Subject: Rack for our wide-bore tips

Hello,

We sell wide-bore 200 µL pipette tips to cell-culture labs and need a hinged-lid rack holding 96, supplied loaded. Please design rack and tip together. We expect 1,000,000 loaded racks a year, at a making cost of no more than €1.50 each.

The tips stand 8 by 12 at 9 mm pitch. The standard rack hole for them is 5.8 mm. The pipette's cone is 4.75 mm at its end, widens 0.07 mm per mm and seats 7 mm deep. The tip's bore is 5.2 mm at the mouth and narrows at the same rate. Its collar must be 6.4 to 7.4 mm outside for the ejector, and the tip 50 to 59 mm long. It must hold 200 µL clear of the cone, through an orifice of at least 1.5 mm.

Technicians press about 120 N on a twelve-channel head. All twelve tips must seal at that, and the row must not sag more than 0.5 mm.

One hand usually holds the pipette. The lid must open and shut with no more than 12 N, stay open by itself at 100° or more, and not break if somebody leans on it. Shut, it must hold against an 8 N pull, keep dust off and keep the tips in when turned over. Users must see what is left inside.

An empty set must come out all at once, and a full one go in the same way, with gloved fingers. A sticking tip, pulling up to 8 N, must not bring the rest with it.

Shut, the rack must fit a steriliser pocket of 145 × 110 × 75 mm, and weigh no more than 120 g loaded. It gets ten steam cycles at 121 °C for 20 minutes, and wiping with 70% ethanol or dilute bleach.

We have thermoforming, machining, injection and blow moulding and automatic assembly in house, and suppliers for pressed metal, wire forms, rubber, film and extrusions.

Regards,
Labware purchasing

The designer's answer:

Heights are from the bench; x runs along the twelve columns, and the front is at −y.

**What the pipette and the hand ask**

A row pressed at 120 N gives each tip 10 N. I estimate 14 N to seat a tip fully, still to be tested, so I size the rack for 12 × 14 = 168 N on one row. The other loads are an 8 N upward pull on the tips' carrier, an 8 N pull on the lid, and steam at 121 °C.

**Design decisions**

1. **Four kinds of piece, one plastic.** The tips hang in a deck that lifts out of a base; a lid closes the top. Holes moulded into the base would save a piece, but then 96 tips could not be exchanged all at once. Everything is medical polypropylene. Polystyrene is clear and cheap but softens below 121 °C. Polycarbonate stands the heat but costs more and is attacked by repeated steam. Polypropylene also bends well, so hinge, latch and deck lock can be moulded in. The cost aim settles this: no metal, screws or gasket.

2. **The tip is short and thin.** There are 96 million a year, so 0.1 g on a tip is 9.6 t of plastic. The shortest allowed length, 50 mm, would leave nothing for moulding scatter, so I take 50.5 mm, which adds only about 0.1 g a rack, and a 0.3 mm wall below the collar. The end is 2.3 mm outside with a 1.7 mm orifice. About 500 µL fits below the seated cone.

3. **One narrow ring seals.** A bore that grips the cone all along adds friction to every press. Instead the bore is eased by 0.1 mm on diameter, except for a ring 0.2 mm high, 6 mm down. There the bore is 5.2 − 6 × 0.07 = 4.78 mm, and the seated cone is 4.75 + 0.07 = 4.82 mm, which gives 0.04 mm of press.

4. **The deck is a ribbed grid.** Its plate is 1.2 mm thick. Below it, sleeves round the holes and 1 mm ribs between them reach 12.1 mm down. For a middle row, each column acts as a beam across the 78 mm width, with about 350 mm⁴ of section: 14 × 78³ / (48 × 1400 × 350) = 0.28 mm of sag. A plain plate of equal stiffness would be about 7.8 mm thick and weigh about 45 g. Each hole has a 45° countersink, 0.5 mm deep, which centres the tip's shoulder.

5. **The walls carry the deck.** The base's side panels are recessed 2 mm, and their tops form ledges at 36.2 mm. The deck's skirt stands on them, so the row load goes straight down the walls to four corner feet. A 2 mm key on each long ledge centres the deck lengthways.

6. **The deck is gripped at its ends.** A centre post needs some 20 mm of finger room above the collars, whose tops are at 61 mm. That makes 81 mm, over the 75 mm pocket. So each end has a sprung tongue with a lip lying in a finger notch of the base.

7. **The tongues also lock the deck.** A loose deck weighs about 0.6 N full, and an 8 N pull would lift it. Each tongue has a barb that bites 0.8 mm under a bar inside the end wall. It is square on top to hold and has a 45° ramp below to click in. Pinching the lip about 2 mm frees it. The tongue is 0.75 mm thick and 23 mm wide. At an estimated 4.3 N on the lip, for the full 16° pinch, its bend sees 4.3 × 12.5 / 2.16 = 25 MPa.

8. **The bar leaves no open window.** A window through the wall would be simpler to mould, but dust would have a straight path. The steel that forms the bar comes up behind the wall's top band. It leaves a slit about 14 × 1.2 mm that opens downward, and a baffle laps the band there by 4.4 mm.

9. **The lid snaps on pins.** A film hinge would save an assembly step, but if torn it scraps the whole box. A metal rod adds a bought piece. I use 4.8 mm pins on the base and forked ears on the lid. The ears have 5.1 mm seats and 4.2 mm throats, so they spread 0.6 mm to go on, and can pop off when forced. The lid's rear rim meets the base at 111°, with its weight well behind the pins.

10. **The latch does not rely on rim fit.** A friction lid depends on moulded size: 1.6% shrinkage over 121 mm is 1.9 mm, and a twentieth of that is already 0.1 mm. Instead a front tab with a window hooks 0.9 mm under a catch. Its two legs, each 6 mm wide and 1.4 mm thick, are the spring. At an estimated 6.5 N on the lip, at full travel, they see 6.5 × 10.5 / 3.95 = 17 MPa. A sloped underside on the catch takes up slack with 0.1 mm of preload. A peg in the catch's pocket ties the thin front wall to the base, so the tab bends and the wall does not bow.

11. **The lid keeps the tips in.** Its ceiling is 2.9 mm above the collars, while 40.5 mm of each tip hangs below the deck's face.

**Making a million racks**

All four are injection moulded. Thermoforming could make a tray, but not the pins, ribs and hooks. Nothing is bought but plastic.

- **Base:** parted at the rim, stepping down to the catch, and gated at the back, where the lid covers the mark. Walls are 1.1 mm with 1.5° of draft. End slides form the pins; blades from below form the bars.
- **Deck:** 96 core pins form the holes, so these widen downward by 0.75° a side. End slides form lips and barbs.
- **Lid:** gated at the rear rim. Side slides form the forks, and the latch window shuts off in the tool.
- **Tip:** gated from the side at the thick collar, away from the seal. The outside narrows all the way to the end; the ring stands 0.05 mm proud and strips off the core.

**Putting it together**

1. Stand the base on its feet.
2. Press the deck down until both barbs click.
3. Drop in 96 tips.
4. Push the lid's forks on the pins, with the lid in its open position.
5. Shut and latch.

**Check against the brief**

- Pitch, hole and collar: met; 9 mm, 5.8 mm, and 6.8 to 7.0 mm where the collar is widest.
- Tip volume and orifice: met; about 500 µL, 1.7 mm.
- Tip bore: missed as specified. Only the ring keeps the 5.2 mm taper; the rest is 0.1 mm wider, and the mouth opens to 5.8 mm. The buyer must be asked to allow this, or the easing has to go.
- Tip length: met; 50.5 mm. Shrinkage of 1.6% is 0.8 mm on the tip, and would have to vary by more than half to use up the 0.5 mm above the lower limit.
- Twelve tips sealed at 120 N: to be tested. Full seating is missed on the estimate, which needs 168 N, but the brief asks only for a seal. At 10 N a tip stops about 0.2 mm short of 7 mm, where the ring still has 0.04 × 10 / 14 = 0.03 mm of press; the loosest tips must be tested there for leaks.
- Sag: 0.2 mm worked for the deck at 120 N; to be tested with the walls' give.
- Lid force: to be tested; estimates are 4 to 7 N to open and 9 N to shut. Opening with one hand isn't shown: the rack weighs 1 N, so the hand that works the tab must also keep the base down, which has to be tried.
- Stays open: met, 111°.
- Leaning on the lid: to be tested; the ears are meant to pop off.
- 8 N pull on the lid: to be tested.
- Dust: to be tested. The lid laps the rim by 6.5 mm at the front and most of the sides, but only 1.5 mm at the back and 1.2 mm at the finger notches, and does not seal. Steam needs those gaps.
- Tips kept in when turned over: met, 2.9 mm of movement.
- Contents visible: met by clear base and lid.
- Exchange all at once: met, as the deck carries all 96 tips; the pinch in gloves, some 120 mm across, is to be tested.
- 8 N pull on the deck: to be tested. Shared, it gives 4 × 5.3 / 2.16 = 10 MPa in each bend; all at one end, 20 MPa. But the whole rack would rise with the tip unless the base is held. That stays open: the buyer must say whether a hand is free for it, or the base needs a hold-down, which isn't in the model yet.
- Size: met, 127.6 × 97.7 × 65 mm over pins and latch.
- Mass: met, 104 g.
- Ten steam cycles: to be tested; the latch's small preload may relax.
- Wiping: met by the material.
- €1.50: not costed; plastic, moulding cycles and assembly must be priced before release. One plastic, moulded-in springs, thin tips and snap assembly serve it.

Still open: a hard pinch may leave a slight set in the tongues, which would take from the barbs' 0.8 mm bite. Measure the bite after repeated pinches; if too little is left, the bend needs a larger radius.

Trade-off I accept: the deck also fits turned end for end, and only its sunk A1 mark shows it.

design.py (build123d, millimetres) builds the pieces and their assembly, and ends with product, the parts list, where each made piece names the folder of its shop programs. Its other words: bodies: what moves as one, the first standing still; joins: how the copies of a body hold; joints: a tree, each at 0 in the pose drawn; holds_by: the pair that keeps a setting, or hand, or load; loose: taken away before the rest moves; stops: copies that meet at the end of a range; followers: pushed along until they touch; order: each copy with the way it comes from, and how far; show: about six seconds of the product at work; comes_out: pulls right out; limbs: a latch, tab or flap that bends as part of its piece; carries: the load of its use; yearly: how many are made in a year; spec: the ratings, loads, sizes and flows of such a product.

FILE: design.py
"""Hinged-lid rack of 96 wide-bore 200 µL pipette tips: four mouldings in polypropylene."""
from math import cos, radians, sin, tan

from build123d import *


# Array: pitch 9
COLUMNS, ROWS, PITCH = 12, 8, 9
DRAFT, PLAY, LEAD_IN, LAND = 0.75, 0.2, 0.5, 0.5

# Base
BASE_L, BASE_W, BASE_H, BASE_R, BASE_DRAFT = 121, 83, 50.5, 4, 1.5
WALL, FOOT_H, BLEND = 1.1, 0.9, 0.5
FLOOR_Z, LEDGE_Z = FOOT_H + WALL, 36.2
PANEL_L, PANEL_W, RECESS, ARCH_R = 104, 66, 2, 8
GUSSET_X, GUSSET_T, GUSSET_TOP_Y, GUSSET_FOOT_Y = 18, 1.2, 37, 30
RIDGE_X, RIDGE_Y, RIDGE_L, RIDGE_W, RIDGE_H, RIDGE_T, RIDGE_END = 52, 33, 101, 61, 2, 0.8, 35
NOTCH_W, NOTCH_H, NOTCH_R, NOTCH_SIDE = 25.5, 5.3, 2, 72
BAR_W, BAR_X, BAR_T, BAR_Z, BAR_H = 14, 58.3, 1, 44, 1.1  # inside each end wall, above the rising arc of the pinched barb
BAFFLE_X, BAFFLE_Z = 57.3, 39.5
KEY_W, KEY_H = 2, 2.4
PIN_Y, PIN_Z, PIN_D, PIN_END_X = 34, 38, 4.8, 63.8
BOSS_D, BOSS_X = 6, 61.1  # keeps the lid's ears off the wall
CATCH_W, CATCH_Z, CATCH_TOP, CATCH_RAMP = 5.6, 39.5, 43.8, 1.2
CATCH_BITE, CATCH_RISE, PRELOAD = 0.9, 50, 0.1
NUB_X, NUB_W, NUB_H, NUB_T = 7.5, 3.5, 1, 0.25

# Deck
DECK_L, DECK_W, DECK_R, DECK_Z = 117.4, 79.6, 5.5, 51
PLATE_T, SKIRT_T, STEP, STEP_Z, HEM_Z = 1.2, 1, 0.9, 43.6, 38.8
APRON_L, LEG_Y, LEG_W = 81, 18.7, 8
HOLE_D = 5.8  # tip hole 200
SLEEVE_D, SLEEVE_Z = 7.7, 37.7
WEB_T = 1  # ribs from sleeve to sleeve
BAY_X, BAY_W = 53.6, 26  # deep enough for the pinched tongue
TONGUE_W, TONGUE_LEAN, LIP_X, LIP_Z = 23, 10, 60.4, 50.3
TONGUE_T, TONGUE_R = 0.75, 1.2  # the bend at the tongue's foot is its spring
TONGUE_X = BAY_X + (DECK_Z - HEM_Z) * tan(radians(DRAFT)) + TONGUE_R
BARB_Z, BARB_FOOT_Z, BARB_BITE = 42.9, 40.1, 0.8  # square on top, ramped below
MARK_AT, MARK_R, MARK_H = (-54.5, 34.5), 1.5, 0.3

# Lid, drawn shut
LID_L, LID_W, LID_R, LID_DRAFT, LID_EDGE_R = 126, 88, 5, 1, 1.6
LID_Z, LID_TOP, OPEN = 44, 65, 111
CEILING_Z = LID_TOP - WALL
EAR_W, EAR_TIP_W, EAR_Z, LID_FORM_Z = 13, 12, 32, 31
EAR_T = 1.5
SEAT_D, THROAT_W, THROAT_H, MOUTH_W, PRONG_R = 5.1, 4.2, 2.6, 9, 0.9
RIB_T, RIB_PITCH, SIDE_RIB_X, FRONT_RIB_X, FRONT_RIB_Y = 1, 25.4, 59.2, 36, 39
SPUR_W, SPUR_END_W, SPUR_H = 1, 0.6, 1.2
TAB_W, TAB_T, TAB_R, TAB_SLANT, TAB_KNEE_Z, FLARE, FLARE_L = 19.5, 1.4, 1.8, 33, 35.8, 65, 4.5
WINDOW_W, SILL_Y, SILL_Z = 7.4, -46.7, 39.8
PAD_W, PAD_Y, PAD_R = 6, -46.5, 0.8
PEG_W, PEG_T, PEG_Y = 2.4, 1.5, -45.4
PEG_H, PEG_LEAD = 2.8, 1
HEEL_Y, HEEL_Z, HEEL_RAMP = -41.9, 50, 2
NOSE_Z = SILL_Z + (CATCH_BITE - PRELOAD) * tan(radians(CATCH_RISE))

# Tip: its collar is a tip 200, bore 5.2 narrowing 0.07 a mm
TIP_L, COLLAR_H, BORE_D, BORE_TAPER = 50.5, 10, 5.2, 0.07
COLLAR_D, RING_D, RING_Z, NECK_D, SHOULDER_D = 7, 6.8, 5.4, 5.6, 6.5
MOUTH_D, RELIEF, SEAL_Z, SEAL_W = 5.8, 0.1, 4, 0.2  # the bore is eased but for a sealing ring, which alone grips the cone
SPLINES, SPLINE_ARC = 8, 16  # number and width
SHANK_D, KNEE_D, KNEE_Z, END_D = 5.2, 4.8, -20, 2.3
TIP_WALL = 0.3
END_Z = COLLAR_H - TIP_L
TIP_BORE = [(MOUTH_D, COLLAR_H),
            *[(BORE_D - BORE_TAPER * (COLLAR_H - z) + eased, z) for z, eased in (
                (COLLAR_H - LEAD_IN, RELIEF), (SEAL_Z + 2 * SEAL_W, RELIEF), (SEAL_Z + SEAL_W, 0), (SEAL_Z, 0),
                (SEAL_Z - SEAL_W, RELIEF), (0, RELIEF))],
            (KNEE_D - 2 * TIP_WALL, KNEE_Z), (END_D - 2 * TIP_WALL, END_Z)]

UP = (Align.CENTER, Align.MIN)


def slope(angle):
    return tan(radians(angle))


def block(length, width, radius, z0, z1, draft, inset=0, edge=0):
    """A round-cornered block that has its size at z0 and narrows toward z1, where its edge may be rounded."""
    with BuildPart() as part:
        with BuildSketch(Plane((0, 0, z0), x_dir=(1, 0, 0), z_dir=(0, 0, z1 - z0))):
            RectangleRounded(length - 2 * inset, width - 2 * inset, radius - inset)
        extrude(amount=abs(z1 - z0), taper=draft)
        if edge:
            fillet(part.edges().group_by(Axis.Z)[-1 if z1 > z0 else 0], edge)
    return part.part


def tub(inset=0):
    """The base's outer form, or with an inset the room inside it."""
    with BuildPart() as part:
        # Top band on four corner columns, which end in the feet
        add(block(BASE_L, BASE_W, BASE_R, BASE_H, inset, BASE_DRAFT, inset, BLEND))
        for plane, width in ((Plane.XZ, PANEL_L), (Plane.YZ, PANEL_W)):
            with BuildSketch(plane) as arch:
                Trapezoid(width + 2 * inset, LEDGE_Z - WALL + inset, 90 - DRAFT, align=UP)
                fillet(arch.vertices().group_by(Axis.Y)[-1], ARCH_R + inset)
            extrude(amount=BASE_L, both=True, mode=Mode.SUBTRACT)
        # Recessed panels and floor
        add(block(BASE_L - 2 * RECESS, BASE_W - 2 * RECESS, BASE_R, BASE_H, FOOT_H + inset, BASE_DRAFT, inset, BLEND))
    return part.part


def bar_blades():
    """The steel that rises behind the top band to form the undersides of the two bars."""
    height = BAR_Z - LEDGE_Z + WALL
    grow = 2 * height * slope(DRAFT)
    with BuildPart() as part:
        with BuildSketch(Plane.XY.offset(BAR_Z - height)), GridLocations(2 * BAR_X + BAR_T, 0, 2, 1):
            Rectangle(BAR_T + grow, BAR_W + grow)
        extrude(amount=height, taper=DRAFT)
    return part.part


def make_base():
    with BuildPart() as base:
        add(tub())
        add(tub(WALL), mode=Mode.SUBTRACT)

        # Gussets inside the long panels
        panel_y = BASE_W / 2 - RECESS - WALL / 2
        for x in (-GUSSET_X, GUSSET_X):
            for side in (-1, 1):
                for z, inner, thick in ((FLOOR_Z, GUSSET_FOOT_Y, GUSSET_T), (LEDGE_Z, GUSSET_TOP_Y, GUSSET_T / 2)):
                    outer = panel_y - (BASE_H - z) * slope(BASE_DRAFT)
                    with BuildSketch(Plane.XY.offset(z)), Locations((x, side * (inner + outer) / 2)):
                        Rectangle(thick, outer - inner)
                loft(ruled=True)

        # Floor ridges
        for plane, place, length in ((Plane.XZ, RIDGE_Y, RIDGE_L), (Plane.YZ, RIDGE_X, RIDGE_W)):
            with BuildSketch(plane.offset(place), plane.offset(-place)), Locations((0, FLOOR_Z)):
                Trapezoid(length, RIDGE_H, RIDGE_END, align=UP)
            extrude(amount=RIDGE_T / 2, both=True)

        # Keys on the long ledges centre the deck
        with BuildSketch(Plane.XY.offset(LEDGE_Z)), GridLocations(0, BASE_W - 2 * RECESS, 1, 2):
            Rectangle(KEY_W, RECESS)
        extrude(amount=KEY_H, taper=5)

        # Finger notches
        with BuildSketch(Plane.YZ) as notch:
            with Locations((0, BASE_H - NOTCH_H / 2)):
                Trapezoid(NOTCH_W, NOTCH_H, NOTCH_SIDE, rotation=180)
            fillet(notch.vertices().group_by(Axis.Y)[0], NOTCH_R)
        extrude(amount=BASE_L, both=True, mode=Mode.SUBTRACT)
        fillet(base.edges().filter_by(Axis.X).group_by(Axis.Z)[-1].filter_by_position(Axis.Y, -NOTCH_W, NOTCH_W), NOTCH_R / 2)

        # Inside the wall under each notch a bar, which the deck's barb hooks under
        root_x = BASE_L / 2 - WALL
        with BuildSketch(Plane.XZ):
            Polygon((BAR_X, BAR_Z), (root_x, BAR_Z), (root_x, BAR_Z + BAR_H), (BAR_X, BAR_Z + LAND), align=None)
            mirror(about=Plane.YZ)
        extrude(amount=BAR_W / 2, both=True)

        # The slit that its steel leaves opens downward; the band laps a baffle there against dust, as the lid laps the rim
        with BuildSketch(Plane.XY.offset(LEDGE_Z)), GridLocations(BAFFLE_X + root_x, 0, 2, 1):
            Rectangle(root_x - BAFFLE_X, BAR_W + 2 * WALL)
        extrude(amount=BAFFLE_Z - LEDGE_Z, taper=DRAFT)
        add(bar_blades(), mode=Mode.SUBTRACT)

        # Pivot pins; cored from their ends against sink
        for side in (-1, 1):
            root = Plane((side * root_x, PIN_Y, PIN_Z), z_dir=(side, 0, 0))
            for diameter, end_x in ((BOSS_D, BOSS_X), (PIN_D, PIN_END_X)):
                with BuildSketch(root):
                    Circle(diameter / 2)
                extrude(amount=end_x - root_x)
        ends = base.edges().group_by(Axis.X)
        fillet(ends[0] + ends[-1], BLEND)
        ends = base.faces().sort_by(Axis.X)
        with BuildSketch(ends[0], ends[-1]):
            Circle(PIN_D / 2 - WALL)
        extrude(amount=BASE_L / 2 - PIN_END_X, mode=Mode.SUBTRACT)

        # Catch, on an upright strip from the rim: a ramp above its nose, and a slope below that draws the lid down
        root_y, nose_y = -BASE_W / 2 + WALL / 2, SILL_Y - CATCH_BITE
        strip_y = -BASE_W / 2 - (BASE_H - CATCH_TOP) * slope(BASE_DRAFT)
        with BuildSketch(Plane.YZ):
            Polygon((root_y, CATCH_Z), (root_y, BASE_H), (-BASE_W / 2, BASE_H), (strip_y, CATCH_TOP),
                    (nose_y + CATCH_RAMP, CATCH_TOP), (nose_y, NOSE_Z + LAND), (nose_y, NOSE_Z),
                    (nose_y + (NOSE_Z - CATCH_Z) / slope(CATCH_RISE), CATCH_Z), align=None)
        extrude(amount=CATCH_W / 2, both=True)

        # Its pocket takes the lid's peg
        with BuildSketch(Plane.XY.offset(CATCH_TOP)), Locations((0, PEG_Y - PLAY)):
            RectangleRounded(CATCH_W - 2 * WALL, strip_y - PEG_Y + PLAY, BLEND, align=UP)
        extrude(amount=-PEG_H - PLAY, mode=Mode.SUBTRACT)

        # Two nubs on the rim bear the lid's heels
        with BuildSketch(Plane.XY.offset(BASE_H)), Locations((0, -BASE_W / 2)), GridLocations(2 * NUB_X, 0, 2, 1):
            Rectangle(NUB_W, 2 * NUB_T)
        extrude(amount=-NUB_H)
    return base.part


def deck_form(inset=0):
    """The deck's stepped outer form with a bay at each end, or with an inset the room under it."""
    with BuildPart() as part:
        add(block(DECK_L, DECK_W, DECK_R, LEDGE_Z, STEP_Z - inset, DRAFT, inset))
        add(block(DECK_L, DECK_W, DECK_R, STEP_Z - inset, DECK_Z - (PLATE_T if inset else 0), DRAFT, STEP + inset,
                  0 if inset else BLEND))
        with GridLocations(2 * BAY_X + BAY_W, 0, 2, 1):
            add(block(BAY_W, BAY_W, BLEND, DECK_Z, LEDGE_Z, DRAFT, -inset), mode=Mode.SUBTRACT)
    return part.part


def tongue_x(z):
    """The middle of the right tongue's thickness at that height."""
    return TONGUE_X + (TONGUE_R + TONGUE_T / 2) / cos(radians(TONGUE_LEAN)) + (z - HEM_Z) * slope(TONGUE_LEAN)


def make_deck():
    under_z = DECK_Z - PLATE_T
    underside = Plane((0, 0, under_z), x_dir=(1, 0, 0), z_dir=(0, 0, -1))
    skirt_x, skirt_y = (size / 2 - STEP - SKIRT_T / 2 for size in (DECK_L, DECK_W))
    with BuildPart() as deck:
        add(deck_form())
        add(deck_form(SKIRT_T), mode=Mode.SUBTRACT)

        # The hem is cut back between the aprons and legs
        with BuildSketch(Plane.XY.offset(LEDGE_Z)):
            Rectangle(BASE_L, BASE_W)
            Rectangle(APRON_L, BASE_W, mode=Mode.SUBTRACT)
            with GridLocations(0, 2 * LEG_Y, 1, 2):
                Rectangle(BASE_L, LEG_W, mode=Mode.SUBTRACT)
            Rectangle(KEY_W + 2 * PLAY, BASE_W)
        extrude(amount=HEM_Z - LEDGE_Z, mode=Mode.SUBTRACT)

        # In each bay a spring tongue turns up from the hem; pinched by its lip, it draws its barb in
        with BuildSketch(Plane.XZ):
            with BuildLine():
                bend = CenterArc((TONGUE_X, HEM_Z), TONGUE_R, 180, 180 - TONGUE_LEAN)
                PolarLine(bend @ 1, DECK_Z - HEM_Z, 90 - TONGUE_LEAN)
                offset(amount=TONGUE_T, side=Side.RIGHT)
            make_face()
            barb_x = BAR_X + BARB_BITE
            Polygon((tongue_x(BARB_Z), BARB_Z), (tongue_x(BARB_FOOT_Z), BARB_FOOT_Z), (barb_x, BARB_Z - LAND), (barb_x, BARB_Z), align=None)
            with Locations((tongue_x(LIP_Z), LIP_Z)):
                Rectangle(LIP_X - tongue_x(LIP_Z), PLATE_T, align=(Align.MIN, Align.MAX))
                Rectangle(BAY_W, BAY_W, align=UP, mode=Mode.SUBTRACT)
            mirror(about=Plane.YZ)
        extrude(amount=TONGUE_W / 2, both=True)

        # Ribs: deep between the sleeves, shallow out to the skirt, and clear of the bays
        columns, rows = GridLocations(PITCH, 0, COLUMNS, 1).locations, GridLocations(0, PITCH, 1, ROWS).locations
        outer_rows = [row for row in rows if abs(row.position.Y) > LEG_Y]
        for places, size, z in ((columns, (WEB_T, (ROWS - 1) * PITCH), SLEEVE_Z), (columns, (WEB_T, 2 * skirt_y), STEP_Z),
                                (rows, ((COLUMNS - 1) * PITCH, WEB_T), SLEEVE_Z), (outer_rows, (2 * skirt_x, WEB_T), STEP_Z)):
            with BuildSketch(underside), Locations(*places):
                Rectangle(*size)
            extrude(amount=under_z - z, taper=DRAFT)

        # A sleeve and a hole for each tip; the countersink leads it in and centres its shoulder
        with BuildSketch(underside), GridLocations(PITCH, PITCH, COLUMNS, ROWS):
            Circle(SLEEVE_D / 2)
        extrude(amount=under_z - SLEEVE_Z, taper=DRAFT)
        depth = DECK_Z - SLEEVE_Z
        with Locations((0, 0, DECK_Z - depth / 2)), GridLocations(PITCH, PITCH, COLUMNS, ROWS):
            Cone(HOLE_D / 2 + depth * slope(DRAFT), HOLE_D / 2, depth, mode=Mode.SUBTRACT)
        with Locations((0, 0, DECK_Z - LEAD_IN)), GridLocations(PITCH, PITCH, COLUMNS, ROWS):
            Cone(HOLE_D / 2 - LEAD_IN, HOLE_D / 2 + LEAD_IN, 2 * LEAD_IN, mode=Mode.SUBTRACT)

        # A sunk arrow marks A1
        with BuildSketch(Plane.XY.offset(DECK_Z)), Locations(MARK_AT):
            RegularPolygon(MARK_R, 3)
        extrude(amount=-MARK_H, mode=Mode.SUBTRACT)
    return deck.part


def lid_form(inset=0):
    """The lid's outer form down past its ears, or with an inset the room inside it."""
    return block(LID_L, LID_W, LID_R, LID_FORM_Z, LID_TOP - inset, LID_DRAFT, inset, LID_EDGE_R - inset)


def rear_rim_z():
    """The height of the lid's rear rim, which meets the base's rear columns when the lid is open."""
    wall = BASE_W / 2 - (BASE_H - PIN_Z) * slope(BASE_DRAFT) - PIN_Y
    rim = LID_W / 2 - (PIN_Z - LID_FORM_Z) * slope(LID_DRAFT) - PIN_Y
    swing = radians(OPEN - BASE_DRAFT)
    return PIN_Z + (wall - rim * cos(swing)) / (sin(swing) - slope(LID_DRAFT) * cos(swing))


RIM_Y = (LID_Z - LID_FORM_Z) * slope(LID_DRAFT) - LID_W / 2
# The tab's underside as (y, z): out from the rim, down past the catch, and out again as a thumb lip
TAB_BEND, TAB_KNEE = ((SILL_Y + (z - SILL_Z) * slope(TAB_SLANT), z) for z in (LID_Z, TAB_KNEE_Z))
TAB_END = (TAB_KNEE[0] - FLARE_L * sin(radians(FLARE)), TAB_KNEE_Z - FLARE_L * cos(radians(FLARE)))
TAB_LINE = [(-LID_W / 2 + WALL, LID_Z), TAB_BEND, TAB_KNEE, TAB_END]


def make_lid():
    ceiling = Plane((0, 0, CEILING_Z), x_dir=(-1, 0, 0), z_dir=(0, 0, -1))
    with BuildPart() as lid:
        # Tray; a stouter band of each side wall runs down into the ear
        add(lid_form())
        add(lid_form(WALL), mode=Mode.SUBTRACT)
        with BuildSketch(Plane.XZ.offset(-PIN_Y)):
            foot_x, top_x = (LID_L / 2 - EAR_T - (z - LID_FORM_Z) * slope(LID_DRAFT) for z in (LID_FORM_Z, CEILING_Z))
            Polygon((foot_x, LID_FORM_Z), (foot_x + WALL, LID_FORM_Z), (top_x + WALL, CEILING_Z), (top_x, CEILING_Z), align=None)
            mirror(about=Plane.YZ)
        extrude(amount=EAR_W / 2, both=True)

        # The rim is cut back to leave a forked ear at each side
        with BuildSketch(Plane.YZ) as waste:
            Polygon((-LID_W, 0), (LID_W, 0), (LID_W, rear_rim_z()), (PIN_Y + EAR_W / 2, rear_rim_z()),
                    (PIN_Y + EAR_TIP_W / 2, EAR_Z), (PIN_Y - EAR_TIP_W / 2, EAR_Z), (PIN_Y - EAR_W / 2, LID_Z),
                    (-LID_W, LID_Z), align=None)
            with Locations((PIN_Y, PIN_Z)):
                Circle(SEAT_D / 2)
                jaw = [(MOUTH_W / 2, EAR_Z - PIN_Z), (THROAT_W / 2, -THROAT_H), (THROAT_W / 2, 0)]
                Polygon(*jaw, *[(-y, z) for y, z in reversed(jaw)], align=None)
            fillet(waste.vertices().group_by(Axis.Y)[1], PRONG_R)
        extrude(amount=LID_L, both=True, mode=Mode.SUBTRACT)

        # Ribs land on the base's rim
        wall_x, wall_y = LID_L / 2 - WALL, LID_W / 2 - WALL
        with BuildSketch(ceiling):
            with GridLocations(wall_x + SIDE_RIB_X, RIB_PITCH, 2, 3):
                Rectangle(wall_x - SIDE_RIB_X, RIB_T)
            with Locations((0, -(wall_y + FRONT_RIB_Y) / 2)), GridLocations(2 * FRONT_RIB_X, 0, 2, 1):
                Rectangle(RIB_T, wall_y - FRONT_RIB_Y)
        extrude(amount=CEILING_Z - BASE_H, taper=DRAFT)

        # Spurs on the front ribs drop behind the rim
        lean = (CEILING_Z - BASE_H) * slope(DRAFT)
        with BuildSketch(Plane.YZ.offset(FRONT_RIB_X), Plane.YZ.offset(-FRONT_RIB_X)):
            with Locations((-FRONT_RIB_Y - lean, BASE_H)):
                Polygon((0, 0), (-SPUR_W, 0), (-SPUR_END_W, -SPUR_H), (0, -SPUR_H), align=None)
        extrude(amount=RIB_T / 2 - lean, both=True)

        # Two low heels behind the tab bear on the base's rim and keep the front wall from twisting
        with BuildSketch(Plane.YZ.offset(NUB_X), Plane.YZ.offset(-NUB_X)):
            Polygon((-wall_y, HEEL_Z - HEEL_RAMP), (HEEL_Y, HEEL_Z), (HEEL_Y + lean, CEILING_Z), (-wall_y, CEILING_Z), align=None)
        extrude(amount=RIB_T / 2 - lean, both=True)

        # Latch tab, sprung on the two legs beside its window, whose sill hooks under the catch
        with BuildPart():
            with BuildSketch(Plane.YZ):
                with BuildLine():
                    FilletPolyline(*TAB_LINE, radius=TAB_R)
                    offset(amount=TAB_T, side=Side.RIGHT)
                make_face()
            extrude(amount=TAB_W / 2, both=True)
            with BuildSketch(Plane((0, SILL_Y, SILL_Z))):
                Rectangle(WINDOW_W, TAB_W)
            extrude(amount=TAB_W, mode=Mode.SUBTRACT)
            with BuildSketch(), Locations((0, TAB_END[0] - TAB_T * cos(radians(FLARE)))):
                RectangleRounded(TAB_W, TAB_W, TAB_R, align=UP)
            extrude(amount=LID_TOP, mode=Mode.INTERSECT)

        # Pad over the catch; its peg drops into the pocket and keeps the front wall from bowing out
        with BuildSketch(Plane.XY.offset(LID_Z)) as pad:
            with Locations((0, PAD_Y)):
                Rectangle(PAD_W, -PAD_Y - wall_y, align=UP)
            fillet(pad.vertices().group_by(Axis.Y)[0], PAD_R)
        extrude(amount=TAB_T, taper=LID_DRAFT)
        with BuildSketch(Plane.YZ), Locations((PEG_Y, LID_Z)):
            Polygon((0, 0), (0, PEG_LEAD - PEG_H), (LEAD_IN, -PEG_H), (PEG_T - PLAY, -PEG_H), (PEG_T, 0), align=None)
        extrude(amount=PEG_W / 2, both=True)
    return lid.part


def make_tip():
    """The deck's face is at z = 0."""
    with BuildPart() as tip:
        # The ring on the collar is a step, so that the outside narrows all the way to the end
        with BuildSketch(Plane.XZ):
            outside = [(END_D, END_Z), (KNEE_D, KNEE_Z), (SHANK_D, 0), (NECK_D, RING_Z), (RING_D, RING_Z), (COLLAR_D, COLLAR_H)]
            Polygon(*[(d / 2, z) for d, z in outside + TIP_BORE], align=None)
        revolve(axis=Axis.Z)

        # Splines, whose bevelled ends are the shoulder and sit in the deck's countersink
        root, edge, mouth = (SHANK_D - TIP_WALL / 2) / 2, SHOULDER_D / 2, HOLE_D / 2 + LEAD_IN
        with BuildSketch(*[Plane.XZ.rotated((0, 0, (k + 0.5) * 360 / SPLINES - SPLINE_ARC / 2)) for k in range(SPLINES)]):
            Polygon((root, root - mouth), (edge, edge - mouth), (edge + RING_Z * slope(DRAFT), RING_Z), (root, RING_Z), align=None)
        revolve(axis=Axis.Z, revolution_arc=SPLINE_ARC)
    return tip.part


SWUNG = Location((0, PIN_Y, PIN_Z), (-OPEN, 0, 0)) * Location((0, -PIN_Y, -PIN_Z))


def on_lid(y, z):
    """Where a point on the shut lid's centre line stands when the lid is open."""
    return list((SWUNG * Pos(0, y, z)).position)


if __name__ == "__main__":
    base, deck, lid, tip = make_base(), make_deck(), make_lid(), make_tip()
    assembly = Compound(children=[
        Location((0, 0, 0)) * base,  # Base-1
        Location((0, 0, 0)) * deck,  # Deck-1
        SWUNG * lid,  # Lid-1
        *[Location((0, 0, DECK_Z)) * hole * tip for hole in GridLocations(PITCH, PITCH, COLUMNS, ROWS)],  # Tip
    ])

TIPS = [f"Tip-{n + 1}" for n in range(COLUMNS * ROWS)]
FIRST_X, FIRST_Y = -(COLUMNS - 1) * PITCH / 2, -(ROWS - 1) * PITCH / 2
UNLATCH, PINCH, LIFT, CARRY = 14, 16, 45, 80
AJAR = OPEN - 3
UNHOOKED = 4
FLEX = 30  # each tongue swings about the middle of its bend's wall, this far round from the lowest point
FLEX_R = TONGUE_R + TONGUE_T / 2
FLEX_X, FLEX_Z = TONGUE_X + FLEX_R * sin(radians(FLEX)), HEM_Z - FLEX_R * cos(radians(FLEX))
TIP_ON_N = 14  # seats one tip on its cone
PICKUP_N = COLUMNS * TIP_ON_N

product = {
    "name": "Hinged-lid rack of 96 pipette tips",
    "yearly": 1000000,
    "pieces": {
        "Base": {"folder": "base", "material": "PP medical", "finish": "clear #30c8f0 plastic"},
        "Deck": {"folder": "deck", "material": "PP medical", "finish": "#2a78f0 plastic"},
        "Lid": {"folder": "lid", "material": "PP medical", "finish": "clear #30c8f0 plastic"},
        "Tip": {"folder": "tip", "material": "PP medical", "finish": "clear"},
    },
    "bodies": {"base": ["Base-1"], "lid": ["Lid-1"], "deck": ["Deck-1", *TIPS[1:]], "tip": TIPS[:1]},
    # The snap is the forks over the pins, on which the lid still turns
    "joins": [["Lid-1", "Base-1", "snap"], *[[name, "Deck-1", "rests"] for name in TIPS[1:]]],
    "joints": [
        # The latch holds the lid shut; open, it only leans on its stop
        {"name": "lid", "type": "hinge", "on": "base", "moves": "lid", "at": [0, PIN_Y, PIN_Z], "axis": [1, 0, 0],
         "range": [0, OPEN], "holds_by": ["Lid-1", "Base-1"]},
        # Going in, the barbs ride over the bars and lock the deck; the hand that pinches both tongues frees and carries it
        {"name": "deck", "type": "slide", "on": "base", "moves": "deck", "at": [0, 0, DECK_Z], "axis": [0, 0, 1],
         "range": [0, LIFT], "comes_out": True, "holds_by": "hand"},
        {"name": "tip", "type": "slide", "on": "deck", "moves": "tip", "at": [FIRST_X, FIRST_Y, DECK_Z], "axis": [0, 0, 1],
         "range": [0, CARRY], "loose": True},
    ],
    "stops": [
        {"joint": "lid", "at": 0, "between": ["Lid-1", "Base-1"]},
        {"joint": "lid", "at": OPEN, "between": ["Lid-1", "Base-1"]},
        {"joint": "deck", "at": 0, "between": ["Deck-1", "Base-1"]},
        {"joint": "tip", "at": 0, "between": ["Tip-1", "Deck-1"]},
    ],
    "limbs": [
        {"name": "latch", "of": "Lid-1", "box": [[-TAB_W, -LID_W, EAR_Z], [TAB_W, PEG_Y - 0.1, LID_Z - 0.1]],
         "at": on_lid(RIM_Y, LID_Z + TAB_T), "axis": [-1, 0, 0], "range": [0, UNLATCH]},
        *[{"name": name, "of": "Deck-1", "at": [side * FLEX_X, 0, FLEX_Z], "axis": [0, -side, 0], "range": [0, PINCH],
           "box": [[x0, -TONGUE_W / 2 - PLAY, FLEX_Z], [x1, TONGUE_W / 2 + PLAY, DECK_Z]]}
          for name, side, x0, x1 in (("left tongue", -1, -LIP_X - PLAY, -FLEX_X), ("right tongue", 1, FLEX_X, LIP_X + PLAY))],
    ],
    "followers": [
        {"joint": "latch", "between": ["latch", "Base-1"], "toward": -1},
        {"joint": "left tongue", "between": ["left tongue", "Base-1"], "toward": -1},
        {"joint": "right tongue", "between": ["right tongue", "Base-1"], "toward": -1},
    ],
    "carries": [{"on": ["Deck-1"], "newtons": PICKUP_N}],
    "order": [
        {"put": ["Base-1"]},
        {"put": ["Deck-1"], "from": [0, 0, 1], "travel": 20},
        {"put": TIPS, "from": [0, 0, 1], "travel": LIFT},
        {"put": ["Lid-1"], "from": [0, sin(radians(OPEN)), cos(radians(OPEN))], "travel": 20},
    ],
    "show": [
        {"move": {"tip": LIFT}, "seconds": 0.8}, {"move": {"tip": 0}, "seconds": 0.6},
        {"move": {"left tongue": PINCH, "right tongue": PINCH}, "seconds": 0.3}, {"move": {"deck": LIFT}, "seconds": 0.7},
        {"move": {"left tongue": 0, "right tongue": 0}, "seconds": 0.2}, {"move": {"deck": 0}, "seconds": 0.7},
        {"move": {"lid": OPEN}, "seconds": 1.3}, {"move": {"latch": UNLATCH}, "seconds": 0.4},
        {"move": {"lid": 0}, "seconds": 1.2}, {"move": {"latch": 0}, "seconds": 0.2},
    ],
    "spec": {
        "grams": 104,
        "mates": [["Tip-1", "tip 200"], ["Deck-1", "tip hole 200"], ["Deck-1", "pitch 9"]],
        "wetted": ["Tip-1"], "meets": ["water", "ethanol", "bleach", "autoclave"], "range_c": [-25, 121],
        "loads": [{"on": "Deck-1", "newtons": PICKUP_N, "way": [0, 0, -1], "at": [0, 0, DECK_Z]}],
        "acts": [
            {"act": "unlatch the tab", "joint": "latch", "from": 0, "to": UNLATCH, "grip": "Lid-1", "at": on_lid(*TAB_END),
             "hold": "Base-1", "by": ["Lid-1"], "curve": [[0, 0], [2, 0.2], [10, 4.5], [UNLATCH, 6.5]], "source": "worked"},
            {"act": "open the lid", "joint": "lid", "from": AJAR, "to": 0, "grip": "Lid-1", "at": on_lid(*TAB_END),
             "hold": "Base-1", "by": ["weight"], "curve": [[AJAR, 0.07], [52, 0], [0, -0.07]], "source": "worked"},
            # In the three acts on a tip the hand holds the pipette, whose cone or ejector bears on the collar
            {"act": "tip on", "mate": "tip cone 200", "grip": "Tip-1", "at": [FIRST_X, FIRST_Y, DECK_Z + COLLAR_H],
             "hold": "Base-1", "by": ["Tip-1"], "curve": [[0, 0], [6.4, 0], [7, TIP_ON_N]], "source": "worked"},
            {"act": "withdraw a tip", "joint": "tip", "from": 0, "to": LIFT, "grip": "Tip-1",
             "at": [FIRST_X, FIRST_Y, DECK_Z + COLLAR_H - 2], "hold": "Base-1", "by": ["weight"],
             "curve": [[0, 0.003], [LIFT, 0.003]], "source": "worked"},
            {"act": "shut the lid until it clicks", "joint": "lid", "from": 0, "to": OPEN, "grip": "Lid-1",
             "at": on_lid(-FRONT_RIB_Y, LID_TOP), "hold": "Base-1", "by": [["Lid-1", "Base-1"], "latch"],
             "curve": [[0, 0.08], [52, 0], [AJAR, -0.08], [OPEN - 1.5, 0.3], [OPEN - 0.5, 9], [OPEN - 0.2, 5], [OPEN, 0]], "source": "worked"},
            {"act": "tip eject", "mate": "tip cone 200", "grip": "Tip-1", "at": [FIRST_X, FIRST_Y, DECK_Z + COLLAR_H],
             "by": ["Tip-1"], "curve": [[0, 0], [0.02, 11], [0.6, 0], [4, 0]], "source": "worked"},
            {"act": "pinch the deck's tongues", "joint": "left tongue", "from": 0, "to": PINCH, "grip": "Deck-1",
             "at": [-LIP_X, 0, LIP_Z - PLATE_T / 2], "hold": "Base-1", "by": ["Deck-1"], "curve": [[0, 0], [PINCH, 4.3]], "source": "worked"},
            {"act": "lift the pinched deck out", "joint": "deck", "from": UNHOOKED, "to": LIFT, "grip": "Deck-1",
             "at": [-LIP_X, 0, LIP_Z - PLATE_T / 2], "hold": "Base-1", "by": ["weight"], "curve": [[UNHOOKED, 0.6], [LIFT, 0.6]], "source": "worked"},
            {"act": "click a full deck in", "joint": "deck", "from": LIFT, "to": 0, "grip": "Deck-1",
             "at": [-TONGUE_X, -LEG_Y, DECK_Z], "hold": "Base-1", "by": [["Deck-1", "Base-1"], "left tongue", "right tongue"],
             "curve": [[LIFT, -0.6], [2.9, -0.6], [1.9, 4], [1.8, 0.5], [1, 0.5], [0.9, -0.6], [0, -0.6]], "source": "worked"},
        ],
    },
}
